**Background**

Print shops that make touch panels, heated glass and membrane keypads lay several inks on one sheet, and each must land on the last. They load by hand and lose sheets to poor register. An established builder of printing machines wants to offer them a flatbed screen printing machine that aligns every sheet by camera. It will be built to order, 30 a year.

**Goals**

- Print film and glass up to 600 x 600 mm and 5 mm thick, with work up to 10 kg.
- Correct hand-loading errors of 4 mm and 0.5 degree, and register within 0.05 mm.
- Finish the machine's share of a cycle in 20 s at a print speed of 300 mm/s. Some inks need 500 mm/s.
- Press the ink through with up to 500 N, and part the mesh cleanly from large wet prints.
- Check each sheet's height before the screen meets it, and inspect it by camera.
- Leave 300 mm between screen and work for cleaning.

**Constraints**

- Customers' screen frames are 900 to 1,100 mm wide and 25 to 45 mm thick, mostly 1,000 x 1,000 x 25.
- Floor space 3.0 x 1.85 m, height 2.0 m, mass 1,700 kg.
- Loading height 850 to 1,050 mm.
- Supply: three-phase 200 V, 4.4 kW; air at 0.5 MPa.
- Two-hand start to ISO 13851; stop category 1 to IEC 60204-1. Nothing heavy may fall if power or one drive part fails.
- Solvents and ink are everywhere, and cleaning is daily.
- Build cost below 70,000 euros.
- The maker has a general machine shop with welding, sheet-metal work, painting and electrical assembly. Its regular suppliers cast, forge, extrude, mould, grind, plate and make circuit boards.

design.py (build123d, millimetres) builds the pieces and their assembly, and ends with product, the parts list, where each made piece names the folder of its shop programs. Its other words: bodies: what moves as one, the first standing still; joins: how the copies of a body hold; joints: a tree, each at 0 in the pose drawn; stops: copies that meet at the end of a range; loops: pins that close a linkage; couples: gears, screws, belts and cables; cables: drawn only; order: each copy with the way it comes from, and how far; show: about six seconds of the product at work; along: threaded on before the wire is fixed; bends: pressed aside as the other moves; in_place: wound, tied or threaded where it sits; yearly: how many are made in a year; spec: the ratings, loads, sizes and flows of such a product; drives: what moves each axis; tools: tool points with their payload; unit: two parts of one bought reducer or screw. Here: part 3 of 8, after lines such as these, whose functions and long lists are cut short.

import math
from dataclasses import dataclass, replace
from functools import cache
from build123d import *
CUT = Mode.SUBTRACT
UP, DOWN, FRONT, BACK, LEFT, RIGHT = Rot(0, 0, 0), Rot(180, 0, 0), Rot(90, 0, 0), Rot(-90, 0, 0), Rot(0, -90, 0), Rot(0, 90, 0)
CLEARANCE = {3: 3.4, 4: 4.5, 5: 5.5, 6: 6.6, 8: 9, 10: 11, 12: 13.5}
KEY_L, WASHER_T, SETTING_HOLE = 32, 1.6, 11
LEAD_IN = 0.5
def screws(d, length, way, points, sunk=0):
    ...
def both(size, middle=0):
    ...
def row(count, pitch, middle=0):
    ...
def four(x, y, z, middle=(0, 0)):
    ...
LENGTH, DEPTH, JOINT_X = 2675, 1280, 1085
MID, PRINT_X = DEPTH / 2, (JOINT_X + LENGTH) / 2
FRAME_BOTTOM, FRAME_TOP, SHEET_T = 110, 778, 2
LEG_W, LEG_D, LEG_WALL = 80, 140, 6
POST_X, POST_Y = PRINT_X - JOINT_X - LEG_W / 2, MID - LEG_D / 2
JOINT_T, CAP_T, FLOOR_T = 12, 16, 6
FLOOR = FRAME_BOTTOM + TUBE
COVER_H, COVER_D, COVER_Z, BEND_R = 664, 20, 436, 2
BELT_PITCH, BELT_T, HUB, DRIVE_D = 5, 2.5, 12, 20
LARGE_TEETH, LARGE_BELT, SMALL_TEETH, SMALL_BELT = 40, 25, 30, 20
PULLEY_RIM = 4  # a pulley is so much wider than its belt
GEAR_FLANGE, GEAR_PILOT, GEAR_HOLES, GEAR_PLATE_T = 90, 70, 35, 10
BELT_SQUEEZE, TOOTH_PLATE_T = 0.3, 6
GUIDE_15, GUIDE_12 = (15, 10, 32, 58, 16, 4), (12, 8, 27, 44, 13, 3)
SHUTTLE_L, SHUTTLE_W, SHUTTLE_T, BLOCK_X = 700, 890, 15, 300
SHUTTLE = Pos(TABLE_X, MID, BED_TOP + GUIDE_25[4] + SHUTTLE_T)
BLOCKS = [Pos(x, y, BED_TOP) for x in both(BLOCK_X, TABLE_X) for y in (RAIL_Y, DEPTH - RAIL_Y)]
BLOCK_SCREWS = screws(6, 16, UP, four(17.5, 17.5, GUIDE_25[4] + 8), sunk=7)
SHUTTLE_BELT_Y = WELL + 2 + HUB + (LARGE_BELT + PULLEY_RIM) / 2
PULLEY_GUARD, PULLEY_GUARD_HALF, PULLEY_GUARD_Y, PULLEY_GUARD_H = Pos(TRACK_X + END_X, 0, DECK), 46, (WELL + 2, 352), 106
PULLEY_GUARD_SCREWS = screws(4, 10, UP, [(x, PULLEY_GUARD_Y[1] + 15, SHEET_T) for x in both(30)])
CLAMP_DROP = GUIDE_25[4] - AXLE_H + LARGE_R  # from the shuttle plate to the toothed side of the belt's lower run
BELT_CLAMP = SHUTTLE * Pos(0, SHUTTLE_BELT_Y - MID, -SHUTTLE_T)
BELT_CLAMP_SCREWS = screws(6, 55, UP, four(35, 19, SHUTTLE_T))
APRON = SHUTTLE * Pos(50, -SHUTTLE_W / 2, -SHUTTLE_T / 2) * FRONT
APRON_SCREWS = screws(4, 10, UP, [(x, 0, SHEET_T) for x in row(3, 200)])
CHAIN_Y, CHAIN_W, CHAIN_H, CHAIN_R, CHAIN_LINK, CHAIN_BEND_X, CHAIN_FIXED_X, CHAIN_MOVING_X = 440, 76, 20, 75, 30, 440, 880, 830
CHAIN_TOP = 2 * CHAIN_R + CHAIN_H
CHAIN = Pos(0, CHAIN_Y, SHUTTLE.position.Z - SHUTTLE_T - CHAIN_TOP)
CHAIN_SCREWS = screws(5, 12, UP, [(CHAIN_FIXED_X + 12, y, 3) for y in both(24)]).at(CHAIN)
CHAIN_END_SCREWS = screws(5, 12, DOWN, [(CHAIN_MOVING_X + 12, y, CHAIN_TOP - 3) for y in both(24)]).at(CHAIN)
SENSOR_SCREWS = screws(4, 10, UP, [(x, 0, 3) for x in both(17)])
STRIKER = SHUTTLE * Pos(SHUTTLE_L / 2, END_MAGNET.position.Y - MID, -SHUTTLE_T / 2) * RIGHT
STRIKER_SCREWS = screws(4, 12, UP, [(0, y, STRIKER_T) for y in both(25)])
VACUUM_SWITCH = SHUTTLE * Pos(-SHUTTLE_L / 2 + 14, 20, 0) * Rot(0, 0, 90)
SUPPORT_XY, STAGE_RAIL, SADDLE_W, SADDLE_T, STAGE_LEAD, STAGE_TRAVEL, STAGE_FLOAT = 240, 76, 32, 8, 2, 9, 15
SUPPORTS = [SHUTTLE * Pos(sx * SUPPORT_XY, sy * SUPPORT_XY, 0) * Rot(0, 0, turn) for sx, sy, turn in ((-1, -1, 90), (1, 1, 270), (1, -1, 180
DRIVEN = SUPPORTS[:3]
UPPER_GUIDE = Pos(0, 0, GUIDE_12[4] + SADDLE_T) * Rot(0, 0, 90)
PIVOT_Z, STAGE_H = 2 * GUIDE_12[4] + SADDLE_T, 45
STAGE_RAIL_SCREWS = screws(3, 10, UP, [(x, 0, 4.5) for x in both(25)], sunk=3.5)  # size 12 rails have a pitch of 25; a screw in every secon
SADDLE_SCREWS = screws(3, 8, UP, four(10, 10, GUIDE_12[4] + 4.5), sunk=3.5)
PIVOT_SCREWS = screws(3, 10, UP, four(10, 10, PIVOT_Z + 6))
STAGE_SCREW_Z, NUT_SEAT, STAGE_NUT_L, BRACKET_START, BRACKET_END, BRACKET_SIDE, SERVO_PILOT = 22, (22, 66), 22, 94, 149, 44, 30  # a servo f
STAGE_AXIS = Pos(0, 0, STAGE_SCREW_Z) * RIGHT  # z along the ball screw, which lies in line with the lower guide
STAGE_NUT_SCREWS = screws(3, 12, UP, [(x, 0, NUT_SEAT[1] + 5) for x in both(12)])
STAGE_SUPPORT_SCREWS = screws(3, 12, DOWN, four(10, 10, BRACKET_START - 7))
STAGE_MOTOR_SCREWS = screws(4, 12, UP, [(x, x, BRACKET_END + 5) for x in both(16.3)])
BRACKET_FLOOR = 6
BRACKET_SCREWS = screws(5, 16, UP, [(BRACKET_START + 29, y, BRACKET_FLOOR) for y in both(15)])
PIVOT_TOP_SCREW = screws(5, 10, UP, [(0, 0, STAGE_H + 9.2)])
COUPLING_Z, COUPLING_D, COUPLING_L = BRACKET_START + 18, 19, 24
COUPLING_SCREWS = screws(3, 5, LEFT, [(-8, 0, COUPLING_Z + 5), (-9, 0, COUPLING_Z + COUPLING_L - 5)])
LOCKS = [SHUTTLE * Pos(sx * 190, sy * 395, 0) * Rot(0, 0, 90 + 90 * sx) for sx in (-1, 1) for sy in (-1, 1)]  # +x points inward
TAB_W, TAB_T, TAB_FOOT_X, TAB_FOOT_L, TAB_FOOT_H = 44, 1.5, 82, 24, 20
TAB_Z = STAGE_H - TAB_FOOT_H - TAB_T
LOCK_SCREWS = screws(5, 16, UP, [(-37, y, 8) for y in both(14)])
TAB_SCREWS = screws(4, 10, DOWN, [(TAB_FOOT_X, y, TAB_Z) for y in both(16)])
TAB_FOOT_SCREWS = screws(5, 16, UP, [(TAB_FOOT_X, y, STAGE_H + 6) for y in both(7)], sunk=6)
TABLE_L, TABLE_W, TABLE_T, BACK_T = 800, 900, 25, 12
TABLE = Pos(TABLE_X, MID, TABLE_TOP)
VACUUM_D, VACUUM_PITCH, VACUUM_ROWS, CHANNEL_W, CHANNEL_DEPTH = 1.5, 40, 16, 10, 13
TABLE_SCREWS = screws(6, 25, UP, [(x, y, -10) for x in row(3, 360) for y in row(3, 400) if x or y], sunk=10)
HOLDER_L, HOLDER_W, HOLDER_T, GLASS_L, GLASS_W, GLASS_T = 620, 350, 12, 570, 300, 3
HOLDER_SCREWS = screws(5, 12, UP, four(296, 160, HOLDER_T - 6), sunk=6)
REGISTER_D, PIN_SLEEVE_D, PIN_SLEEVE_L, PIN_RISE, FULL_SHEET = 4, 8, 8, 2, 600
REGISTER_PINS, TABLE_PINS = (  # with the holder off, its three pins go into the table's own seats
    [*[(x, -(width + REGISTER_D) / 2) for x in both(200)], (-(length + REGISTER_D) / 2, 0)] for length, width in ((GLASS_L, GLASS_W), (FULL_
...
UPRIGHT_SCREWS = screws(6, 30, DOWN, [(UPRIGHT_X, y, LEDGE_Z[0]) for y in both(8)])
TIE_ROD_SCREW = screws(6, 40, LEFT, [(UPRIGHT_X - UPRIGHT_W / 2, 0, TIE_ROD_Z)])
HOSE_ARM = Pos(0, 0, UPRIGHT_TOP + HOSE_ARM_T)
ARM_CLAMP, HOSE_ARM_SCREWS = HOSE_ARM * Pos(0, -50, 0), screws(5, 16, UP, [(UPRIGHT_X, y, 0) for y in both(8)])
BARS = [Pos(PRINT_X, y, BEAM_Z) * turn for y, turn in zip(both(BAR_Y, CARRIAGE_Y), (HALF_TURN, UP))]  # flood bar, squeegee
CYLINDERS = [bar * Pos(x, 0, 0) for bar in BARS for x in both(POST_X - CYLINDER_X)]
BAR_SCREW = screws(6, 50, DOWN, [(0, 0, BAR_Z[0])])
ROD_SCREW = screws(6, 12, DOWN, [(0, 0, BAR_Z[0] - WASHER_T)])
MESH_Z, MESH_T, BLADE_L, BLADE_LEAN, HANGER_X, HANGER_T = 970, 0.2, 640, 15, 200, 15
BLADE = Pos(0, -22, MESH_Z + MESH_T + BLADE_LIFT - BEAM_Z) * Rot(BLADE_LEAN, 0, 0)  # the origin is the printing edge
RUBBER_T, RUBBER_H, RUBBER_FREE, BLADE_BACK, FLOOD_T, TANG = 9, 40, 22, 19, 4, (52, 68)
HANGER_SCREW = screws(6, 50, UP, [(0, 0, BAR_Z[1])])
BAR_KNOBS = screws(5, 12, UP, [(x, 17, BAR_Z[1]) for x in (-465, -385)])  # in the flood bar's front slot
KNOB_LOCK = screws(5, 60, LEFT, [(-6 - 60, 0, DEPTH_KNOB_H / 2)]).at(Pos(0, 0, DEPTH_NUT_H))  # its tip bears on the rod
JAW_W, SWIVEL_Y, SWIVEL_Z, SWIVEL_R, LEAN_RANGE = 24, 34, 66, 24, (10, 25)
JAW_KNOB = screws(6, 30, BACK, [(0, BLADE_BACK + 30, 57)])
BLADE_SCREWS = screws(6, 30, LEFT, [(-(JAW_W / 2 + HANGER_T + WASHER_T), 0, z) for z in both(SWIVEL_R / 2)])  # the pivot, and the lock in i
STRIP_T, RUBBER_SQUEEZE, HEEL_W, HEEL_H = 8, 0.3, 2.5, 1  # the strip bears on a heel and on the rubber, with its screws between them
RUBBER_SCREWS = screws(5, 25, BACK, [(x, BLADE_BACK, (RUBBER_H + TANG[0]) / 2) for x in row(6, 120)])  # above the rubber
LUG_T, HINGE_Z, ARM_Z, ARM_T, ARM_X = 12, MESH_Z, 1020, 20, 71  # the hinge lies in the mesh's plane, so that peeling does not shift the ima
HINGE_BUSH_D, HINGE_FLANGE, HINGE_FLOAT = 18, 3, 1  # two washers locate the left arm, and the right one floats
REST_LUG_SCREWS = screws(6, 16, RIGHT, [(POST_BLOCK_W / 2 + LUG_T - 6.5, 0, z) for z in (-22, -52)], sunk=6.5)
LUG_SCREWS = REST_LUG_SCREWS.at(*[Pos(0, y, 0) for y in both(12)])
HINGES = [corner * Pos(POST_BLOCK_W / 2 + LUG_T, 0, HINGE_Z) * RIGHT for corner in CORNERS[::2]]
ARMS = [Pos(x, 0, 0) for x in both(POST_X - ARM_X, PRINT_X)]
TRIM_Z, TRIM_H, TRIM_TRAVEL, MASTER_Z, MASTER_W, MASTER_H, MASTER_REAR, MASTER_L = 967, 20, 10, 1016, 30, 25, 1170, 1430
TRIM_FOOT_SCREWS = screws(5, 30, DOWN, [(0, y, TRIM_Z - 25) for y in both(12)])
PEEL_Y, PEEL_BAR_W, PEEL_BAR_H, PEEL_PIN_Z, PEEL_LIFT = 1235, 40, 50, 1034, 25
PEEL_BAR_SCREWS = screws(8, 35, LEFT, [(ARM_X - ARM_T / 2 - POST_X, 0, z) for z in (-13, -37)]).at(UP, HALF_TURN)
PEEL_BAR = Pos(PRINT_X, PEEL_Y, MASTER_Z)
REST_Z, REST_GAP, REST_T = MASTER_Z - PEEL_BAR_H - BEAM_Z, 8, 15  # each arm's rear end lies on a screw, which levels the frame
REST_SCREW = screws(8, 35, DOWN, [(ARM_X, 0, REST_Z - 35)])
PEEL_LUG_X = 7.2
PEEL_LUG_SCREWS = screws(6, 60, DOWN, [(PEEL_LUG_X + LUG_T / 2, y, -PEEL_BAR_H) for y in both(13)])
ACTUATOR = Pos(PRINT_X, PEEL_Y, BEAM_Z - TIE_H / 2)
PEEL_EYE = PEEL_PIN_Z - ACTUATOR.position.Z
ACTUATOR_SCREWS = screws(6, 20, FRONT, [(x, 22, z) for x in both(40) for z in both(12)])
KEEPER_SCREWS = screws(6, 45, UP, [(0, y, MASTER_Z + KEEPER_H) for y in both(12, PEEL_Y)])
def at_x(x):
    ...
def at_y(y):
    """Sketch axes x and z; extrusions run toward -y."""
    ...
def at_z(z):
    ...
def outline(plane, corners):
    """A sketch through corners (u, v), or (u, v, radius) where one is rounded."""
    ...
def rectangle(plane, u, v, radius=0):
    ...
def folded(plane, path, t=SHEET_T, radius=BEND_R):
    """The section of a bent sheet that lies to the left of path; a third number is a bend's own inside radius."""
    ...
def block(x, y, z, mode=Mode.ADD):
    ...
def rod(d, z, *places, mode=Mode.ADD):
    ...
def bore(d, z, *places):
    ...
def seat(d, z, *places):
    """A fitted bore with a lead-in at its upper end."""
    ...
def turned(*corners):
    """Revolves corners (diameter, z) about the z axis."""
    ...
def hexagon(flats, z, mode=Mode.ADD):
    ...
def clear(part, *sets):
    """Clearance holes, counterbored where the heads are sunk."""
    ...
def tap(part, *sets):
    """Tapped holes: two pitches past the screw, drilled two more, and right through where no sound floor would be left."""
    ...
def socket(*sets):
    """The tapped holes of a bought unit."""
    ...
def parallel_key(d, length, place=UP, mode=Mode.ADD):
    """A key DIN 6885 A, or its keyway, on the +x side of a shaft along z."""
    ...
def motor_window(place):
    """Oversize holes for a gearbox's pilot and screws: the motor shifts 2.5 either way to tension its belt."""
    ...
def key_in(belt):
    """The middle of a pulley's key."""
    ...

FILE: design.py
@cache
def make_pulley_guard():
    front, rear = PULLEY_GUARD_Y
    with BuildPart() as part:
        extrude(folded(at_x(-PULLEY_GUARD_HALF), [(rear + 24, SHEET_T), (rear, SHEET_T), (rear, PULLEY_GUARD_H), (front, PULLEY_GUARD_H)]), 2 * PULLEY_GUARD_HALF)
        clear(part, PULLEY_GUARD_SCREWS)
    return part.part


@cache
def make_guard_end():
    front, rear = SHUTTLE_BELT_Y + LARGE_BELT / 2 + 4, PULLEY_GUARD_Y[1]
    with BuildPart() as part:
        extrude(outline(at_x(-SHEET_T / 2), [(front, 0), (front, PULLEY_GUARD_H), (rear, PULLEY_GUARD_H, BEND_R + SHEET_T), (rear, 0)]), SHEET_T)
    return part.part


@cache
def make_shuttle_plate():
    with BuildPart() as part:
        with BuildSketch(at_z(-SHUTTLE_T)):
            RectangleRounded(SHUTTLE_L, SHUTTLE_W, 5)
            RectangleRounded(260, 260, 40, mode=CUT)
        extrude(amount=SHUTTLE_T)
        clear(part, BLOCK_SCREWS.at(*BLOCKS).within(SHUTTLE), BELT_CLAMP_SCREWS.at(BELT_CLAMP).within(SHUTTLE))
        sets = STAGE_RAIL_SCREWS.at(*SUPPORTS), BRACKET_SCREWS.at(*DRIVEN), LOCK_SCREWS.at(*LOCKS), APRON_SCREWS.at(APRON), STRIKER_SCREWS.at(STRIKER), SENSOR_SCREWS.at(VACUUM_SWITCH), CHAIN_END_SCREWS
        tap(part, *[series.within(SHUTTLE) for series in sets])
    return part.part


@cache
def make_belt_block():
    with BuildPart() as part:
        block(both(45), both(25), (TOOTH_PLATE_T - CLAMP_DROP, 0))
        clear(part, BELT_CLAMP_SCREWS)
    return part.part


@cache
def make_belt_plate():
    with BuildPart() as part:
        block(both(45), both(25), (-CLAMP_DROP - 12, -CLAMP_DROP))
        block(both(45), both(LARGE_BELT / 2 + 0.2), (BELT_SQUEEZE - BELT_T - CLAMP_DROP, -CLAMP_DROP), CUT)
        tap(part, BELT_CLAMP_SCREWS)
    return part.part


@cache
def make_apron():
    with BuildPart() as part:
        extrude(rectangle(at_z(0), both(300), (-SHUTTLE_T / 2, STAGE_H + 5), 2), SHEET_T)
        clear(part, APRON_SCREWS)
    return part.part


@cache
def make_cable_chain():
    """Both runs and the bend, link by link, with cross bars on both faces."""
    middle = CHAIN_TOP / 2
    with BuildPart() as part:
        with BuildSketch(at_y(CHAIN_W / 2)):
            with BuildLine():
                path = Line((CHAIN_FIXED_X, CHAIN_H / 2), (CHAIN_BEND_X, CHAIN_H / 2))
                RadiusArc(path @ 1, (CHAIN_BEND_X, middle + CHAIN_R), CHAIN_R)
                Line((CHAIN_BEND_X, middle + CHAIN_R), (CHAIN_MOVING_X, middle + CHAIN_R))
            trace(line_width=CHAIN_H)
        extrude(amount=CHAIN_W)
        with BuildSketch(at_y(CHAIN_W / 2 - 4)):
            with BuildLine():
                path = Line((CHAIN_FIXED_X, CHAIN_H / 2), (CHAIN_BEND_X, CHAIN_H / 2))
                RadiusArc(path @ 1, (CHAIN_BEND_X, middle + CHAIN_R), CHAIN_R)
                Line((CHAIN_BEND_X, middle + CHAIN_R), (CHAIN_MOVING_X, middle + CHAIN_R))
            trace(line_width=CHAIN_H - 4)
        extrude(amount=CHAIN_W - 8, mode=CUT)
        for end, z in ((CHAIN_FIXED_X, CHAIN_H / 2), (CHAIN_MOVING_X, middle + CHAIN_R)):
            with Locations(*[(x, 0, z) for x in range(CHAIN_BEND_X + CHAIN_LINK // 2, end - 10, CHAIN_LINK)]):
                Box(CHAIN_LINK / 2, CHAIN_W - 8, CHAIN_H, mode=CUT)
                with Locations((0, -CHAIN_W / 2), (0, CHAIN_W / 2)):
                    Box(3, 3, CHAIN_H, mode=CUT)
        with Locations(*[Pos(CHAIN_BEND_X, 0, middle) * Rot(0, turn, 0) * Pos(0, 0, CHAIN_R) for turn in row(8, 180 / 8, -90)]):
            Box(CHAIN_LINK / 2, CHAIN_W - 8, CHAIN_H + 2, mode=CUT)
        block((CHAIN_FIXED_X - 1, CHAIN_FIXED_X + 24), both(CHAIN_W / 2), (0, 3))
        clear(part, CHAIN_SCREWS.within(CHAIN))
    return part.part


@cache
def make_chain_bracket():
    length = (CHAIN_MOVING_X, CHAIN_MOVING_X + 24)
    with BuildPart() as part:
        block(length, both(CHAIN_W / 2), (CHAIN_TOP - CHAIN_H, CHAIN_TOP))
        block(length, both(CHAIN_W / 2 - 4), (CHAIN_TOP - CHAIN_H, CHAIN_TOP - 3), CUT)
        clear(part, CHAIN_END_SCREWS.within(CHAIN))
    return part.part


@cache
def sensor(height):
    with BuildPart() as part:
        extrude(rectangle(at_z(0), both(23), both(8), 3), 3)
        extrude(rectangle(at_z(3), both(10), both(8), 2), height - 3)
        rod(8, (height, height + 2))
        clear(part, SENSOR_SCREWS)
    return part.part


@cache
def make_beam_sensor():
    """On a stalk at the loading end; it looks along the console's back edge."""
    with BuildPart() as part:
        add(sensor(26))
        rod(8, (26, 100))
        extrude(rectangle(at_z(100), both(10), both(7), 2), 30)
        bore(9, (9, 10), Pos(0, 0, 118) * RIGHT)
    return part.part


# ---------------------------------------------------------------- alignment stage and table
@cache
def make_saddle():
    low, high = GUIDE_12[4], GUIDE_12[4] + SADDLE_T
    near, far, under, over = (*NUT_SEAT, *both(13, STAGE_SCREW_Z))
    with BuildPart() as part:
        extrude(outline(at_y(40), [(-SADDLE_W / 2, low), (near + 2, low), (near + 2, under), (far, under), (far, over), (near, over), (near, high), (-SADDLE_W / 2, high)]), 80)
        seat(16.04, (far - STAGE_NUT_L - 1, far), STAGE_AXIS)
        bore(13, (near + 3, far), STAGE_AXIS)
        clear(part, SADDLE_SCREWS)
        tap(part, STAGE_RAIL_SCREWS.at(UPPER_GUIDE), STAGE_NUT_SCREWS.at(STAGE_AXIS * Rot(0, 0, 90)))
    return part.part


PIVOT_TOP = STAGE_H + 7.8


@cache
def make_pivot():
    with BuildPart() as part:
        turned((0, PIVOT_Z), (38, PIVOT_Z), (38, PIVOT_Z + 6), (16, PIVOT_Z + 6), (16, STAGE_H), (12, STAGE_H), (12, PIVOT_TOP - LEAD_IN), (12 - 2 * LEAD_IN, PIVOT_TOP), (0, PIVOT_TOP))
        clear(part, PIVOT_SCREWS)
        tap(part, PIVOT_TOP_SCREW)
    return part.part


@cache
def make_stage_bracket():
    side = both(BRACKET_SIDE / 2)
    with BuildPart() as part:
        block((BRACKET_START, BRACKET_END), side, (0, BRACKET_SIDE - 1))
        block((BRACKET_START + 13, BRACKET_END - 10), side, (BRACKET_FLOOR, BRACKET_SIDE), CUT)
        seat(22.04, (-BRACKET_START - 13, -BRACKET_START), STAGE_AXIS * DOWN)
        seat(SERVO_PILOT + 0.04, (BRACKET_END - 10, BRACKET_END), STAGE_AXIS)
        clear(part, BRACKET_SCREWS)
        tap(part, STAGE_SUPPORT_SCREWS.at(STAGE_AXIS), STAGE_MOTOR_SCREWS.at(STAGE_AXIS))
    return part.part


@cache
def make_stage_screw():
    tip = NUT_SEAT[1] - STAGE_NUT_L - STAGE_TRAVEL
    with BuildPart() as part:
        turned((0, tip), (8, tip), (8, BRACKET_START - 7), (6, BRACKET_START - 7), (6, COUPLING_Z + 11), (0, COUPLING_Z + 11))
    return part.part


@cache
def make_stage_nut():
    face = NUT_SEAT[1]
    with BuildPart() as part:
        turned((8.1, face + 5), (30, face + 5), (30, face), (16, face), (16, face - STAGE_NUT_L), (8.1, face - STAGE_NUT_L))
        clear(part, STAGE_NUT_SCREWS.at(Rot(0, 0, 90)))
    return part.part


@cache
def make_coupling():
    with BuildPart() as part:
        low, high = COUPLING_Z, COUPLING_Z + COUPLING_L
        turned((6, low), (COUPLING_D, low), (COUPLING_D, low + 9), (14, low + 9), (14, high - 9), (COUPLING_D, high - 9), (COUPLING_D, high), (8, high), (8, low + 12), (6, low + 12))
        bore(3, (-6, 2), *COUPLING_SCREWS)
    return part.part


@cache
def make_stage_servo():
    with BuildPart() as part:
        extrude(rectangle(at_z(BRACKET_END), both(20), both(20), 2), 5)
        rod(SERVO_PILOT, (BRACKET_END - 2.5, BRACKET_END))
        with BuildSketch(at_z(BRACKET_END + 5)):
            Rectangle(40, 40)
            chamfer(vertices(), 13.5)
        extrude(amount=80)
        block(both(8), (-30, -19), (BRACKET_END + 55, BRACKET_END + 80))
        bore(8.1, (BRACKET_END - 2.5, BRACKET_END + 45))
        clear(part, STAGE_MOTOR_SCREWS)
    return part.part


@cache
def make_stage_lock():
    """An air caliper on the shuttle plate. It pinches a tab under the table once the work is aligned."""
    with BuildPart() as part:
        block((-45, 20), both(24), (0, 8))
        extrude(rectangle(at_z(0), (-28, 20), both(24), 6), 40)
        block((-20, 20), both(24), (TAB_Z - 0.3, TAB_Z + TAB_T + 0.3), CUT)
        clear(part, LOCK_SCREWS)
    return part.part


@cache
def make_lock_tab():
    with BuildPart() as part:
        extrude(rectangle(at_z(TAB_Z), (-2, TAB_FOOT_X + TAB_FOOT_L / 2), both(TAB_W / 2), 3), TAB_T)
        clear(part, TAB_SCREWS)
    return part.part


@cache
def make_tab_foot():
    with BuildPart() as part:
        block(both(TAB_FOOT_L / 2, TAB_FOOT_X), both(TAB_W / 2), (STAGE_H - TAB_FOOT_H, STAGE_H))
        tap(part, TAB_SCREWS, TAB_FOOT_SCREWS)
    return part.part


VACUUM_AT = row(VACUUM_ROWS, VACUUM_PITCH)
BEARING_AT = four(SUPPORT_XY, SUPPORT_XY, 0)


@cache
def make_table_back():
    bottom = -TABLE_T - BACK_T
    with BuildPart() as part:
        extrude(rectangle(at_z(bottom), both(TABLE_L / 2), both(TABLE_W / 2), 3), BACK_T)
        seat(27.98, (-8, 0), *[Pos(x, y, bottom) * DOWN for x, y, _ in BEARING_AT])  # bearing 6001, N7
        bore(23, (bottom, -TABLE_T), *BEARING_AT)
        bore(20, (bottom, -TABLE_T))  # M20
        clear(part, TAB_FOOT_SCREWS.at(*LOCKS).within(TABLE))
        tap(part, TABLE_SCREWS)
    return part.part


@cache
def make_table_top():
    with BuildPart() as part:
        extrude(rectangle(at_z(-TABLE_T), both(TABLE_L / 2), both(TABLE_W / 2), 3), TABLE_T)
        with BuildSketch(at_z(-TABLE_T)):  # air channels
            with GridLocations(1, VACUUM_PITCH, 1, VACUUM_ROWS):
                SlotCenterToCenter(2 * VACUUM_AT[-1], CHANNEL_W)
            SlotCenterToCenter(2 * VACUUM_AT[-1], CHANNEL_W, rotation=90)
        extrude(amount=CHANNEL_DEPTH, mode=CUT)
        bore(VACUUM_D, (-TABLE_T, 0), *[(x, y) for x in VACUUM_AT for y in VACUUM_AT])
        bore(18, (-TABLE_T, 2 - TABLE_T), *BEARING_AT)  # room over the pivots' screws
        seat(PIN_SLEEVE_D + 0.02, (-PIN_SLEEVE_L, 0), *TABLE_PINS)
        clear(part, TABLE_SCREWS)
        tap(part, HOLDER_SCREWS)
    return part.part


@cache
def make_work_holder():
    with BuildPart() as part:
        extrude(rectangle(at_z(0), both(HOLDER_L / 2), both(HOLDER_W / 2), 4), HOLDER_T)
        bore(2, (0, HOLDER_T), *[(x, y) for x in VACUUM_AT[1:-1] for y in VACUUM_AT if abs(y) < GLASS_W / 2])
        seat(PIN_SLEEVE_D + 0.02, (HOLDER_T - PIN_SLEEVE_L, HOLDER_T), *REGISTER_PINS)
        clear(part, HOLDER_SCREWS)
    return part.part


@cache
def make_register_pin():  # one solid; the mesh presses its sprung pin down flush with thin work
    top = PIN_SLEEVE_L + PIN_RISE
    with BuildPart() as part:
        turned((0, 0), (PIN_SLEEVE_D, 0), (PIN_SLEEVE_D, PIN_SLEEVE_L), (REGISTER_D, PIN_SLEEVE_L), (REGISTER_D, top, 0.5), (0, top))
    return part.part


@cache
def slab(length, width, t):
    with BuildPart() as part:
        block(both(length / 2), both(width / 2), (0, t))
    return part.part


@cache
def make_vacuum_elbow():
    with BuildPart() as part:
        rod(20, (-BACK_T + 2, 0))
        hexagon(27, (0, 6))
        rod(22, (6, 34))
        rod(14, (0, 34), Pos(0, 0, 22) * RIGHT)
        rod(6, (0, 22), Pos(0, 0, 22) * BACK)  # the vacuum switch's nipple
        bore(12, (-BACK_T, 28))
        bore(10, (0, 34), Pos(0, 0, 22) * RIGHT)
    return part.part


# ---------------------------------------------------------------- head lift
@cache
def make_post():
    with BuildPart() as part:
        length = POST_TOP - POST_BOTTOM
        turned((POST_BORE, 0), (POST_D - 2, 0), (POST_D, 1), (POST_D, length - 1), (POST_D - 2, length), (POST_BORE, length))
    return part.part


@cache
def make_sleeve():
    fit, low, top = BUSHING_D + 0.02, LEAD_IN - SLEEVE_PILOT, BUSHING_L - SLEEVE_PILOT
    with BuildPart() as part:
        turned((fit + 1, low), (SLEEVE_D, low), (SLEEVE_D, 0), (102, 0), (102, 11.5), (101, 12), (SLEEVE_D, 12), (SLEEVE_D, SLEEVE_H - 2), (SLEEVE_D - 4, SLEEVE_H),
               (POST_D + 2, SLEEVE_H), (POST_D + 2, top), (fit, top), (fit, low + LEAD_IN))
        clear(part, SLEEVE_SCREWS)
    return part.part


@cache
def make_nut_holder():
    floor, top, d = POST_BOTTOM - NUT_Z, NUT_HOLDER_H, NUT_HOLDER_D
    with BuildPart() as part:
        turned((28.2, 0), (d - 2 * LEAD_IN, 0), (d, LEAD_IN), (d, top - LEAD_IN), (d - 2 * LEAD_IN, top), (POST_D + 1.04, top), (POST_D + 0.04, top - LEAD_IN), (POST_D + 0.04, floor), (28.2, floor))
        tap(part, LIFT_NUT_SCREWS, HOLDER_SET_SCREW.at(Pos(1, 0, 0)), FLAG_SCREW.at(FLAG))
    return part.part


@cache
def make_lift_flag():
    """The target of both lift sensors. Its hollow edge lies on the nut holder and keeps it from turning on its screw."""
    with BuildPart() as part:
        extrude(rectangle(at_z(-FLAG_T / 2), FLAG_X, FLAG_Y, 2), FLAG_T)
        bore(NUT_HOLDER_D, both(FLAG_T / 2))
        clear(part, FLAG_SCREW)
    return part.part


@cache
def make_lift_nut():
    with BuildPart() as part:
        turned((16.1, -10), (48, -10), (48, 0), (28, 0), (28, 43), (16.1, 43))
        clear(part, LIFT_NUT_SCREWS)
    return part.part


@cache
def make_lift_screw():
    shoulder, stop = SHELF_TOP + 15, NUT_Z - 10 - LIFT_DOWN
    with BuildPart() as part:
        turned((0, SCREW_END), (10, SCREW_END), (10, 313), (12, 313), (12, shoulder), (20, shoulder), (20, stop), (16, stop), (16, FRAME_TOP - 2), (0, FRAME_TOP - 2))
        parallel_key(10, KEY_L + LIFT_BELT_Z[1] - LIFT_BELT_Z[0], Pos(0, 0, sum(LIFT_BELT_Z) / 2) * key_in(SMALL_BELT), CUT)
        block((SCREW_FLAT, 5), both(5), (SCREW_END, BRAKE_Z), CUT)
    return part.part


@cache
def make_brake_spacer():
    with BuildPart() as part:
        hexagon(10, (0, SPACER_L))
        rod(BRAKE_SPACERS.d, (-BRAKE_SPACERS.length, 0))
        bore(BRAKE_SPACERS.d, (SPACER_L - 12, SPACER_L))
    return part.part


@cache
def make_brake_plate():
    with BuildPart() as part:
        extrude(rectangle(at_z(BRAKE_Z), both(32), both(62), 8), BRAKE_PLATE_T)
        bore(14, (BRAKE_Z, BRAKE_Z + BRAKE_PLATE_T))
        clear(part, BRAKE_PLATE_SCREWS)
        tap(part, BRAKE_SCREWS)
    return part.part


@cache
def make_screw_brake():
    with BuildPart() as part:
        rod(BRAKE_D, (BRAKE_Z - BRAKE_H, BRAKE_Z))
        bore(BRAKE_HUB_D + 0.1, (SCREW_END - 0.1, BRAKE_Z))
        clear(part, BRAKE_SCREWS)
    return part.part


@cache
def make_brake_hub():
    with BuildPart() as part:
        with BuildSketch(at_z(SCREW_END)):
            Circle(BRAKE_HUB_D / 2)
            Circle(5, mode=CUT)
            with Locations((SCREW_FLAT + 1, 0)):
                Rectangle(2, 8)
        extrude(amount=BRAKE_Z - SCREW_END - 1)
    return part.part


@cache
def make_motor_stand():
    base, top, reach = FLOOR + FLOOR_T, STAND_TOP, STAND_HALF + 52
    half = [(reach, base + STAND_T), (STAND_HALF, base + STAND_T), (STAND_HALF, top)]
    with BuildPart() as part:
        extrude(folded(at_x(-STAND_W / 2), half + [(-y, z) for y, z in half[::-1]], STAND_T, 8), STAND_W)
        bore(GEAR_PILOT + 0.5, (top - STAND_T, top))
        clear(part, STAND_SCREWS, LIFT_MOTOR_SCREWS.at(LIFT_MOTOR).within(STAND))
    return part.part

@cache
def make_tensioner():
    low, high = ROLLER_Z - 0.2, ROLLER_Z + ROLLER_L + 0.2
    with BuildPart() as part:
        with BuildSketch():
            with Locations((0, -40)):
                RectangleRounded(40, 120, 6)
            with Locations(*[(0, place.position.Y) for place in TENSIONER_SCREWS]):
                SlotCenterToCenter(20, CLEARANCE[6], rotation=90, mode=CUT)
        extrude(amount=10)
        turned((0, 0), (30, 0), (30, low), (20, low), (20, high), (28, high), (28, high + 4), (0, high + 4))
    return part.part


@cache
def make_post_block():
    with BuildPart() as part:
        extrude(rectangle(at_z(-POST_BLOCK_H), both(POST_BLOCK_W / 2), both(POST_BLOCK_L / 2)), POST_BLOCK_H)
        seat(POST_D + 0.03, (BEAM_Z - POST_TOP, POST_BLOCK_H), DOWN)
        clear(part, BEAM_BOLTS)
        tap(part, POST_SET_SCREW, LUG_SCREWS, REST_LUG_SCREWS)
    return part.part


# ---------------------------------------------------------------- beams and print stroke
BEAM_SHAPE = [(-BEAM_W / 2, 0), (BEAM_W / 2, 0), (BEAM_W / 2, BEAM_H - BEAM_SLOPE), (BEAM_W / 2 - BEAM_SLOPE, BEAM_H), (BEAM_SLOPE - BEAM_W / 2, BEAM_H), (-BEAM_W / 2, BEAM_H - BEAM_SLOPE)]
LID_X = BEAM_W / 2 - LID_T
BEAM_GROOVES = [(x + side, BEAM_H - depth) for x in both(30)[::-1] for side, depth in ((1.5, 0), (0, 1.5), (-1.5, 0))]
BEAM_SECTION = [BEAM_SHAPE[0], (LID_X, 0), (LID_X, BEAM_FLOOR), (BEAM_BACK, BEAM_FLOOR), (BEAM_BACK, 132), (BEAM_BACK + 6, 138), (35, 138), (41, 133), (41, 119), (LID_X, 119), (LID_X, BEAM_H - BEAM_SLOPE), *BEAM_SHAPE[2:4], *BEAM_GROOVES, *BEAM_SHAPE[4:]]


@cache
def make_beam():
    """An extrusion that is open toward the carriage. Both ends have the same tapped holes, so left and right are alike."""
    with BuildPart() as part:
        extrude(outline(at_y(BEAM_L / 2), BEAM_SECTION), BEAM_L)
        tap(part, STROKE_RAIL_SCREWS.at(STROKE_GUIDE), BUMPER_BLOCK_SCREWS.at(*BUMPERS), FLANGE_BEARING_SCREWS.at(*BEAM_ENDS), LID_SCREWS, END_CAP_SCREWS, REAR_CAP_SCREWS)
        bore(9, (0, BEAM_FLOOR), BEAM_HOLE)
        bore(9, (0, BEAM_FLOOR), *[(x, CLAMP_KEY_Y) for x in both(15, STROKE_BELT_X)])  # a key reaches the belt clamp's screws through these
        tap(part, TRAY_SCREWS.at(TRAY), HOSE_CLAMP_SCREWS.at(*TRAY_CLAMPS))
        tap(part, SENSOR_SCREWS.at(*STROKE_SENSORS), BEAM_BOLTS.at(*[Pos(0, y, 0) for y in both(POST_Y)]), GUARD_SCREWS.at(*[Pos(sum(TIE_HOLES) / 2, y, 0) for y in both(TIE_Y)]))
    return part.part


@cache
def make_beam_lid():
    slot = both(10, TONGUE_Z + TONGUE_T / 2)
    with BuildPart() as part:
        notch = [(BEAM_L / 2, STROKE_PULLEY_Z - 12), (STROKE_PULLEY_Y - 12, STROKE_PULLEY_Z - 12, 8), (STROKE_PULLEY_Y - 12, STROKE_PULLEY_Z + 12, 8), (BEAM_L / 2, STROKE_PULLEY_Z + 12)]
        extrude(outline(at_x(-LID_T / 2), [(-BEAM_L / 2, 0), (BEAM_L / 2, 0), *notch, (BEAM_L / 2, BEAM_H - BEAM_SLOPE), (-BEAM_L / 2, BEAM_H - BEAM_SLOPE)]), LID_T)
        extrude(rectangle(at_x(-LID_T / 2), both(560), slot, 2), LID_T, mode=CUT)
        extrude(rectangle(at_x(-LID_T / 2), both(11, -530), both(7, 52), 2), LID_T, mode=CUT)
        bore(7, both(LID_T / 2), Pos(0, -578, 66) * RIGHT)
        clear(part, LID_SCREWS.at(SIDES[0]).within(LIDS[0]))
    return part.part


@cache
def make_end_cap():
    with BuildPart() as part:
        extrude(outline(at_y(-BEAM_L / 2), [(*corner, 8 if corner[1] else 2) for corner in BEAM_SHAPE]), END_CAP_T)
        clear(part, END_CAP_SCREWS)
    return part.part


@cache
def make_slider():
    top = TONGUE_Z + TONGUE_T
    with BuildPart() as part:
        extrude(outline(at_y(SLIDER_L / 2), [(SLIDER_X, 22), (SLIDER_X + SLIDER_T, 22), (SLIDER_X + SLIDER_T, TONGUE_Z), (TONGUE_END, TONGUE_Z), (TONGUE_END, top), (SLIDER_X, top)]), SLIDER_L)
        bore(CHEEK_PIN_D, (-12, 0), *CHEEK_PINS)  # H7
        clear(part, SLIDER_SCREWS.at(STROKE_GUIDE))
        tap(part, CHEEK_SCREWS, STROKE_CLAMP_SCREWS)
    return part.part


@cache
def make_stroke_clamp():
    with BuildPart() as part:
        top = STROKE_TEETH.position.Z
        block(both(20, STROKE_BELT_X), both(45), (top - STROKE_CLAMP_T, top))
        block(both(SMALL_BELT / 2 + 0.2, STROKE_BELT_X), both(45), (top - BELT_T + BELT_SQUEEZE, top), CUT)
        clear(part, STROKE_CLAMP_SCREWS)
    return part.part


@cache
def make_bumper():
    with BuildPart() as part:
        turned((0, -BUMPERS.length), (BUMPERS.d, -BUMPERS.length), (BUMPERS.d, 0), (BUMPER_D, 0), (BUMPER_D, BUMPER_L, 2), (0, BUMPER_L))
    return part.part


@cache
def make_bumper_block():
    with BuildPart() as part:
        block((BEAM_BACK, 14), both(20), (-BUMPER_BLOCK_T, 0))
        clear(part, BUMPER_BLOCK_SCREWS)
        tap(part, replace(BUMPERS, places=(UP,)))
    return part.part


@cache
def make_idler_stud():
    low, high = both((SMALL_BELT + PULLEY_RIM) / 2 + 0.2, STROKE_BELT_X - BEAM_BACK)
    with BuildPart() as part:
        with BuildSketch():
            SlotOverall(100, 24)
            with Locations(*[(place.position.X, place.position.Y) for place in FLANGE_BEARING_SCREWS]):
                SlotCenterToCenter(6, CLEARANCE[6], mode=CUT)  # to tension the belt
        extrude(amount=8)
        turned((0, 0), (20, 0), (20, low), (11.9, low), (11.9, high), (18, high), (18, high + 4), (0, high + 4))
    return part.part


@cache
def make_flange_bearing():
    with BuildPart() as part:
        with BuildSketch():
            SlotOverall(90, 20)
        extrude(amount=8)
        rod(52, (0, 19))
        bore(28.1, (0, 19))
        clear(part, FLANGE_BEARING_SCREWS)
    return part.part


BEARING_SET_SCREW = screws(4, 5, RIGHT, [(DRIVE_D / 2 + 5, 0, 24)])


@cache
def make_flange_bearing_ring():
    with BuildPart() as part:
        turned((DRIVE_D, 2), (28, 2), (28, 19.2), (31, 19.2), (31, 29), (DRIVE_D, 29))
        bore(4, (-6, 1), *BEARING_SET_SCREW)
    return part.part


@cache
def make_cross_shaft():
    with BuildPart() as part:
        rod(CROSS_D, CROSS_ENDS)
        bore(CROSS_D - 2 * CROSS_WALL, CROSS_ENDS)
    return part.part


def stub(length, frame, *pulleys):
    """A journal with a plug that is welded into the cross shaft; z = 0 at the tube's end."""
    plug = CROSS_D - 2 * CROSS_WALL - 0.1
    with BuildPart() as part:
        turned((0, -PLUG_L), (plug - 2 * LEAD_IN, -PLUG_L), (plug, LEAD_IN - PLUG_L), (plug, 0), (CROSS_D, 0), (CROSS_D, STUB_COLLAR), (DRIVE_D - 0.02, STUB_COLLAR), (DRIVE_D - 0.02, length - LEAD_IN), (DRIVE_D - 0.02 - 2 * LEAD_IN, length), (0, length))
        for place in pulleys:
            parallel_key(DRIVE_D, KEY_L, frame.inverse() * place * key_in(SMALL_BELT), CUT)
    return part.part


@cache
def make_short_stub():
    return stub(SHAFT_HALF + CROSS_ENDS[0], STUBS[0], STROKE_PULLEYS[1])


@cache
def make_long_stub():
    return stub(SHAFT_HALF - CROSS_ENDS[1], STUBS[1], STROKE_PULLEYS[0], STROKE_PULLEYS[2])


HOUSING_SHAPE = [(HOUSING_Y[0], HOUSING_Z[0]), (-13, HOUSING_Z[0]), (-13, 13, 12), (13, 13, 12), (13, HOUSING_Z[0]), (HOUSING_Y[1], HOUSING_Z[0]), (HOUSING_Y[1], HOUSING_Z[1], 4), (HOUSING_Y[0], HOUSING_Z[1], 4)]


@cache
def make_housing_back():
    with BuildPart() as part:
        extrude(outline(at_x(-GEAR_PLATE_T), HOUSING_SHAPE), GEAR_PLATE_T)
        clear(part, HOUSING_SCREWS)
        tap(part, *HOOD_SCREWS, HOOD_THUMB_SCREW, HOUSING_TIES)
    return part.part


@cache
def make_housing_face():
    with BuildPart() as part:
        extrude(outline(at_x(-HOUSING_L), HOUSING_SHAPE), GEAR_PLATE_T)
        motor_window(STROKE_MOTOR)
        clear(part, HOUSING_TIES)
        tap(part, *HOOD_SCREWS, FLANGE_BEARING_SCREWS.at(MID_BEARING).within(DRIVE))
    return part.part


@cache
def make_housing_spacer():
    d, wall = SPACER_TUBE
    with BuildPart() as part:
        rod(d, (0, HOUSING_L - 2 * GEAR_PLATE_T))
        bore(d - 2 * wall, (0, HOUSING_L))
    return part.part


@cache
def make_housing_hood():
    (front, rear), (low, high) = HOUSING_Y, HOUSING_Z
    with BuildPart() as part:
        extrude(folded(at_x(-HOUSING_L), [(front, low), (front, high), (rear, high), (rear, low)], HOUSING_T, 3), HOUSING_L)
        clear(part, *HOOD_SCREWS, HOOD_THUMB_SCREW)
    return part.part


@cache
def make_housing_floor():
    """Shuts the drive belt in from below; its upstand covers the shaft's slot."""
    (front, rear), low, inner = HOUSING_Y, HOUSING_Z[0], GEAR_PLATE_T + 1 - HOUSING_L
    with BuildPart() as part:
        extrude(folded(at_y(rear - 1), [(inner, -14), (inner, low), (-GEAR_PLATE_T - 1, low)]), rear - front - 2)
        for y in ((front, -25), (25, rear)):
            block(both(5, inner), y, (low + 16, 0), CUT)
        clear(part, HOUSING_FLOOR_SCREWS)
    return part.part


@cache
def make_tie_bar():
    with BuildPart() as part:
        block(both(TIE_L / 2), both(TIE_W / 2), (-TIE_H, 0))
        clear(part, TIE_SCREWS)
        tap(part, ACTUATOR_SCREWS.at(ACTUATOR).within(TIE), HOUSING_FLOOR_SCREWS.at(DRIVE).within(TIE), LEAD_HANGER_SCREWS.within(TIE))
    return part.part


@cache
def make_knob_guard():
    with BuildPart() as part:
        extrude(folded(at_x(-GUARD_W / 2), [(22, 0), (-34, 0), (-34, -GUARD_DROP)], GUARD_T, 6), GUARD_W)
        for s in (-1, 1):
            extrude(outline(at_y(0), [(s * GUARD_W / 2, -GUARD_DROP), (s * GUARD_W / 2, 30 - GUARD_DROP), (s * 15, -GUARD_DROP)]), 40, mode=CUT)
        clear(part, GUARD_SCREWS)
    return part.part


@cache
def make_hose_tray():
    with BuildPart() as part:
        extrude(folded(at_y(TRAY_Y[1]), [(TRAY_W / 2, 14), (TRAY_W / 2, 0), (-TRAY_W / 2, 0), (-TRAY_W / 2, 14)]), TRAY_Y[1] - TRAY_Y[0])
        clear(part, TRAY_SCREWS, HOSE_CLAMP_SCREWS.at(*TRAY_CLAMPS).within(TRAY))
    return part.part


@cache
def make_hose_clamp():
    with BuildPart() as part:
        extrude(rectangle(at_z(0), both(24), both(6), 2), HOSE_CLAMP_H)
        block(both(9), both(6), (0, 4.4), CUT)
        clear(part, HOSE_CLAMP_SCREWS)
    return part.part


@cache
def make_hose_arm():
    end = UPRIGHT_X + UPRIGHT_W / 2
    with BuildPart() as part:
        extrude(outline(at_z(-HOSE_ARM_T), [(-28, -60, 4), (28, -60, 4), (28, -26, 6), (end, -26, 4), (end, 26, 4), (-28, 26, 4)]), HOSE_ARM_T)
        clear(part, HOSE_ARM_SCREWS)
        tap(part, HOSE_CLAMP_SCREWS.at(ARM_CLAMP).within(HOSE_ARM))
    return part.part


@cache
def make_lead_shelf():
    shelf = LEAD_Z[0] - 6 - SHEET_T
    with BuildPart() as part:
        extrude(folded(at_x(LEAD_SHELF_X[0]), [(DEPTH - 38, FRAME_TOP), (DEPTH - 6, FRAME_TOP), (DEPTH - 6, shelf), (LEAD_REAR, shelf), (LEAD_REAR, shelf + 25)]), LEAD_SHELF_X[1] - LEAD_SHELF_X[0])
        clear(part, LEAD_SHELF_SCREWS)
    return part.part


@cache
def make_lead_hanger():
    top, shelf, y = BEAM_Z - TIE_H - LEAD_HANGER_T, LEAD_Z[1] - 6 - LEAD_HANGER_T, MID + TIE_Y
    with BuildPart() as part:
        extrude(folded(at_x(LEAD_HANGER_X[0]), [(y - 20, top), (y + 40, top), (y + 40, shelf), (LEAD_REAR, shelf), (LEAD_REAR, shelf + 25)], LEAD_HANGER_T, 3), LEAD_HANGER_X[1] - LEAD_HANGER_X[0])
        clear(part, LEAD_HANGER_SCREWS)
    return part.part


# ---------------------------------------------------------------- carriage and blades
@cache
def make_cheek():
    with BuildPart() as part:
        extrude(rectangle(at_x(TONGUE_END), both(CHEEK_HALF), CHEEK_Z), CHEEK_T)
        bore(CHEEK_PIN_D, (0, CHEEK_T), *CHEEK_PINS)  # H7
        clear(part, CHEEK_SCREWS)
        tap(part, *WING_SCREWS)
    return part.part


@cache
def make_wing():
    with BuildPart() as part:
        extrude(rectangle(at_y(-CHEEK_HALF), (TONGUE_END, WING_END), CHEEK_Z, 3), WING_T)
        clear(part, WING_SCREWS[0])
    return part.part


@cache
def make_cylinder_ledge():
    start, wide = TONGUE_END + CHEEK_T, [(WING_END + 4, CHEEK_HALF), (LEDGE_END, BAR_Y + 22)]
    with BuildPart() as part:
        half = [(start, CHEEK_HALF), *wide]
        extrude(outline(at_z(LEDGE_Z[0]), half + [(x, -y) for x, y in half[::-1]]), LEDGE_Z[1] - LEDGE_Z[0])
        bore(22.5, LEDGE_Z, *[(CYLINDER_X, y) for y in both(BAR_Y)])
        seat(GUIDE_D + 0.02, LEDGE_Z, *[(GUIDE_ROD_X, y) for y in both(BAR_Y)])
        clear(part, UPRIGHT_SCREWS)
        tap(part, *WING_SCREWS, GUIDE_SCREWS.at(*BLADE_GUIDES))
    return part.part


@cache
def make_upright():
    with BuildPart() as part:
        block(both(UPRIGHT_W / 2, UPRIGHT_X), both(15), (LEDGE_Z[1], UPRIGHT_TOP))
        clear(part, TIE_ROD_SCREW)
        tap(part, UPRIGHT_SCREWS, HOSE_ARM_SCREWS.at(HOSE_ARM))
    return part.part


@cache
def make_tie_rod():
    with BuildPart() as part:
        rod(TIE_ROD_D, both(POST_X - UPRIGHT_X - UPRIGHT_W / 2), RIGHT)
        tap(part, TIE_ROD_SCREW.at(*CARRIAGE_ENDS).within(Pos(PRINT_X, CARRIAGE_Y, BEAM_Z + TIE_ROD_Z)))
    return part.part


@cache
def make_blade_cylinder():
    with BuildPart() as part:
        low = LEDGE_Z[1]
        turned((12.1, low - 30), (22, low - 30), (22, low), (40, low), (40, low + 28), (37, low + 28), (37, CYLINDER_TOP - 28), (40, CYLINDER_TOP - 28), (40, CYLINDER_TOP), (12.1, CYLINDER_TOP))
    return part.part


@cache
def make_blade_rod():
    """The through rod of a blade cylinder; the depth nut and its knob run on its upper end, M12 x 1."""
    with BuildPart() as part:
        rod(12, (BAR_Z[1], CYLINDER_TOP + ROD_OUT))
        socket(BAR_SCREW)
    return part.part


@cache
def make_depth_nut():
    """The blade's down stop: it meets the cylinder's top."""
    with BuildPart() as part:
        turned((12, 0), (26, 0), (26, DEPTH_NUT_H), (12, DEPTH_NUT_H))
        bore(2, (0, DEPTH_NUT_H), *PolarLocations(13.5, 16))
    return part.part


@cache
def make_depth_knob():
    """Threaded right through; it is jammed against the depth nut."""
    with BuildPart() as part:
        turned((12, 0), (44, 0), (44, DEPTH_KNOB_H, 4), (12, DEPTH_KNOB_H))
        bore(4, (0, DEPTH_KNOB_H), *PolarLocations(23, 16))
        socket(KNOB_LOCK.within(Pos(0, 0, DEPTH_NUT_H)))
    return part.part


@cache
def make_guide_rod():
    with BuildPart() as part:
        low, top, d, spigot = BAR_Z[0] + 1, UPRIGHT_TOP - 5, GUIDE_ROD_D, SPIGOT_D - 0.02
        turned((0, low), (spigot - 2 * LEAD_IN, low), (spigot, low + LEAD_IN), (spigot, BAR_Z[1]), (d, BAR_Z[1]), (d, top - 1), (d - 2, top), (0, top))
        tap(part, ROD_SCREW)
    return part.part


@cache
def make_blade_guide():
    with BuildPart() as part:
        extrude(rectangle(at_z(0), both(21), both(21), 4), 8)
        rod(GUIDE_D, (-37, 66))
        bore(GUIDE_ROD_D + 0.04, (-37, 66))
        clear(part, GUIDE_SCREWS)
    return part.part


BAR_SECTION = [(s * y, z) for s, half in ((1, slice(None)), (-1, slice(None, None, -1))) for y, z in
               [(BAR_W / 2, BAR_Z[0]), (BAR_W / 2, -13), (BAR_W / 2 - 5, -13), (BAR_W / 2 - 5, -7), (BAR_W / 2, -7), (BAR_W / 2, BAR_Z[1]), (21, BAR_Z[1]), (21, BAR_Z[1] - 6), (13, BAR_Z[1] - 6), (13, BAR_Z[1])][half]]
BAR_VOIDS = [[(y, -24), (y + 13, -24), (y + 13, -2), (y, -2)] for y in (-20, 7)]


@cache
def make_knob_lock():
    with BuildPart() as part:
        turned((0, -KNOB_LOCK.length), (KNOB_LOCK.d, -KNOB_LOCK.length), (KNOB_LOCK.d, -24), (9, -24), (9, 0), (13, 0), (13, 14, 2), (0, 14))
        rod(7, (0, 32), Pos(0, 0, 7) * Rot(0, 75, 0))
    return part.part


@cache
def make_bar_knob():
    with BuildPart() as part:
        turned((0, -BAR_KNOBS.length), (BAR_KNOBS.d, -BAR_KNOBS.length), (BAR_KNOBS.d, 0), (24, 0), (24, 9), (21, 11), (24, 13), (24, 24, 4), (0, 24))
    return part.part


@cache
def make_blade_bar():
    half = POST_X - BAR_START
    with BuildPart() as part:
        extrude(outline(at_x(-half), BAR_SECTION), 2 * half)
        for void in BAR_VOIDS:
            extrude(outline(at_x(-half), void), 2 * half, mode=CUT)
        seat(SPIGOT_D, BAR_Z, *[(x, 0) for x in both(POST_X - GUIDE_ROD_X)])
        clear(part, BAR_SCREW.at(*CYLINDERS[2:]).within(BARS[1]), HANGER_SCREW.at(*[Pos(x, 0, 0) for x in both(HANGER_X)]))
        bore(BAR_KNOBS.d, (-BAR_KNOBS.length, 0), *BAR_KNOBS)  # M5
    return part.part


@cache
def make_blade_hanger():
    lean = math.radians(BLADE_LEAN)
    heel, toe = ((BLADE * Pos(0, y, SWIVEL_Z - SWIVEL_R - 10)).position for y in (SWIVEL_Y - 10, SWIVEL_Y + 14))
    pivot = BLADE * Pos(0, SWIVEL_Y, SWIVEL_Z)
    with BuildPart() as part:
        extrude(outline(at_x(-HANGER_T / 2), [(heel.Y, heel.Z, 3), (toe.Y, toe.Z, 3), (toe.Y, BAR_Z[0]), (heel.Y - (BAR_Z[0] - heel.Z) * math.tan(lean), BAR_Z[0])]), HANGER_T)
        bore(CLEARANCE[6], both(HANGER_T / 2), pivot * RIGHT)
        with BuildSketch(at_x(-HANGER_T / 2)):
            with Locations(Pos(pivot.position.Y, pivot.position.Z) * Rot(0, 0, sum(LEAN_RANGE) / 2) * Pos(0, -SWIVEL_R)):
                SlotCenterToCenter(SWIVEL_R * math.radians(LEAN_RANGE[1] - LEAN_RANGE[0]), 7)
        extrude(amount=HANGER_T, mode=CUT)
        tap(part, HANGER_SCREW)
    return part.part


@cache
def make_blade_jaw():
    (low, high), back, rear, foot = TANG, BLADE_BACK + 0.3, SWIVEL_Y + 12, SWIVEL_Z - SWIVEL_R - 8
    with BuildPart() as part:
        extrude(outline(at_x(-JAW_W / 2), [(2, low + 0.5), (RUBBER_T, low + 0.5), (RUBBER_T, high), (back, high), (back, foot), (rear, foot), (rear, high + 7), (2, high + 7)]), JAW_W)
        bore(BLADE_SCREWS.d, both(JAW_W / 2), *[Pos(0, SWIVEL_Y, z) * RIGHT for z in (SWIVEL_Z, SWIVEL_Z - SWIVEL_R)])  # M6
        bore(JAW_KNOB.d, (-JAW_KNOB.length, 0), *JAW_KNOB)  # M6
    return part.part


HOLDER_SECTION = [(RUBBER_T, RUBBER_FREE), (BLADE_BACK, RUBBER_FREE), (BLADE_BACK, TANG[1]), (RUBBER_T, TANG[1]), (RUBBER_T, TANG[0]), (RUBBER_SQUEEZE, TANG[0]),
                  (RUBBER_SQUEEZE, TANG[0] - HEEL_W), (RUBBER_SQUEEZE + HEEL_H, TANG[0] - HEEL_W), (RUBBER_SQUEEZE + HEEL_H, RUBBER_H), (RUBBER_T, RUBBER_H)]


@cache
def make_squeegee_holder():
    with BuildPart() as part:
        extrude(outline(at_x(-BLADE_L / 2), HOLDER_SECTION), BLADE_L)
        clear(part, RUBBER_SCREWS)
    return part.part


@cache
def make_squeegee():
    with BuildPart() as part:
        block(both(BLADE_L / 2), (0, RUBBER_T), (0, RUBBER_H))
    return part.part


@cache
def make_squeegee_strip():
    with BuildPart() as part:
        block(both(BLADE_L / 2), (RUBBER_SQUEEZE - STRIP_T, RUBBER_SQUEEZE), (RUBBER_FREE, TANG[0]))
        tap(part, RUBBER_SCREWS)
    return part.part


FLOOD_SECTION = [(BLADE_BACK - FLOOD_T, -4), (BLADE_BACK - FLOOD_T + 1, -4), (BLADE_BACK, 6), (BLADE_BACK, TANG[1]), (RUBBER_T, TANG[1]), (RUBBER_T, TANG[0]), (BLADE_BACK - FLOOD_T, TANG[0] - 8)]


@cache
def make_flood_bar():
    with BuildPart() as part:
        extrude(outline(at_x(-BLADE_L / 2), FLOOD_SECTION), BLADE_L)
    return part.part


# ---------------------------------------------------------------- peel frame, trim and frame holder
@cache
def make_hinge_lug():
    with BuildPart() as part:
        extrude(outline(at_x(POST_BLOCK_W / 2), [(-21, HINGE_Z - BEAM_Z - 20, 8), (21, HINGE_Z - BEAM_Z - 20, 8), (21, -12), (-21, -12)]), LUG_T)
        bore(10, (-LUG_T, 0), POST_BLOCKS[0].inverse() * HINGES[0])  # M10
        clear(part, LUG_SCREWS)
    return part.part


@cache
def make_rest_lug():
    x, top = POST_BLOCK_W / 2, REST_Z - REST_GAP
    with BuildPart() as part:
        extrude(outline(at_y(10), [(x, -12), (x, top - REST_T, 3), (ARM_X + 12, top - REST_T, 3), (ARM_X + 12, top), (x + LUG_T, top, 6.5), (x + LUG_T, -12)]), 20)
        clear(part, REST_LUG_SCREWS)
        tap(part, REST_SCREW)
    return part.part


@cache
def make_peel_arm():
    low, end, under = TRIM_Z - 25, PEEL_Y + PEEL_BAR_W / 2 + 2, MASTER_Z - PEEL_BAR_H
    with BuildPart() as part:
        underside = [(-25, low, 3), (75, low, 10), (135, ARM_Z - 20, 20), (1105, ARM_Z - 20, 20), (1145, under, 10), (end, under, 3)]
        extrude(outline(at_x(-ARM_T / 2), [*underside, (end, MASTER_Z), (1135, MASTER_Z), (1107, ARM_Z + 20, 10), (50, ARM_Z + 20, 8), (50, TRIM_Z, 4), (-25, TRIM_Z)]), ARM_T)
        seat(HINGE_BUSH_D, (0, ARM_T / 2), *[Pos(0, LEG_D / 2, HINGE_Z) * way for way in (LEFT, RIGHT)])  # H7
        clear(part, TRIM_FOOT_SCREWS, PEEL_BAR_SCREWS.at(PEEL_BAR).within(ARMS[0]))
        tap(part, KEEPER_SCREWS)
    return part.part


@cache
def make_peel_bar():
    with BuildPart() as part:
        block(both(POST_X - ARM_X - ARM_T / 2), both(PEEL_BAR_W / 2), (-PEEL_BAR_H, 0))
        clear(part, PEEL_LUG_SCREWS)
        tap(part, PEEL_BAR_SCREWS)
    return part.part


@cache
def make_peel_lug():
    with BuildPart() as part:
        extrude(outline(at_x(PEEL_LUG_X), [(-20, 0), (20, 0), (20, 31, 8), (-20, 31, 8)]), LUG_T)
        with BuildSketch(at_x(PEEL_LUG_X)):
            with Locations((0, PEEL_PIN_Z - MASTER_Z)):
                SlotOverall(16, 10.1)
        extrude(amount=LUG_T, mode=CUT)
        tap(part, PEEL_LUG_SCREWS)
    return part.part


@cache
def make_peel_actuator():
    with BuildPart() as part:
        extrude(rectangle(at_z(-20), both(29), both(30), 5), 150)
        block(both(50), (22, 30), both(20))
        extrude(rectangle(at_z(130), (-112, 29), both(30), 8), 28)
        extrude(rectangle(at_z(25), (-112, -52), both(30), 8), 105)
        rod(16, (110, 128), Pos(0, 0, 50) * LEFT)  # the motor's connector
        bore(20.1, (-20, 110))
        clear(part, ACTUATOR_SCREWS)
    return part.part


@cache
def make_peel_rod():
    with BuildPart() as part:
        rod(20, (PEEL_EYE + 15, 80))
        block(both(PEEL_LUG_X - 0.2), both(10), (PEEL_EYE - 11, PEEL_EYE + 15))
        bore(8, both(PEEL_LUG_X), Pos(0, 0, PEEL_EYE) * RIGHT)
    return part.part


def dovetail(play):
    return [(-8 - play, 12), (8 + play, 12), (11 + play, 16 + play), (-11 - play, 16 + play)]
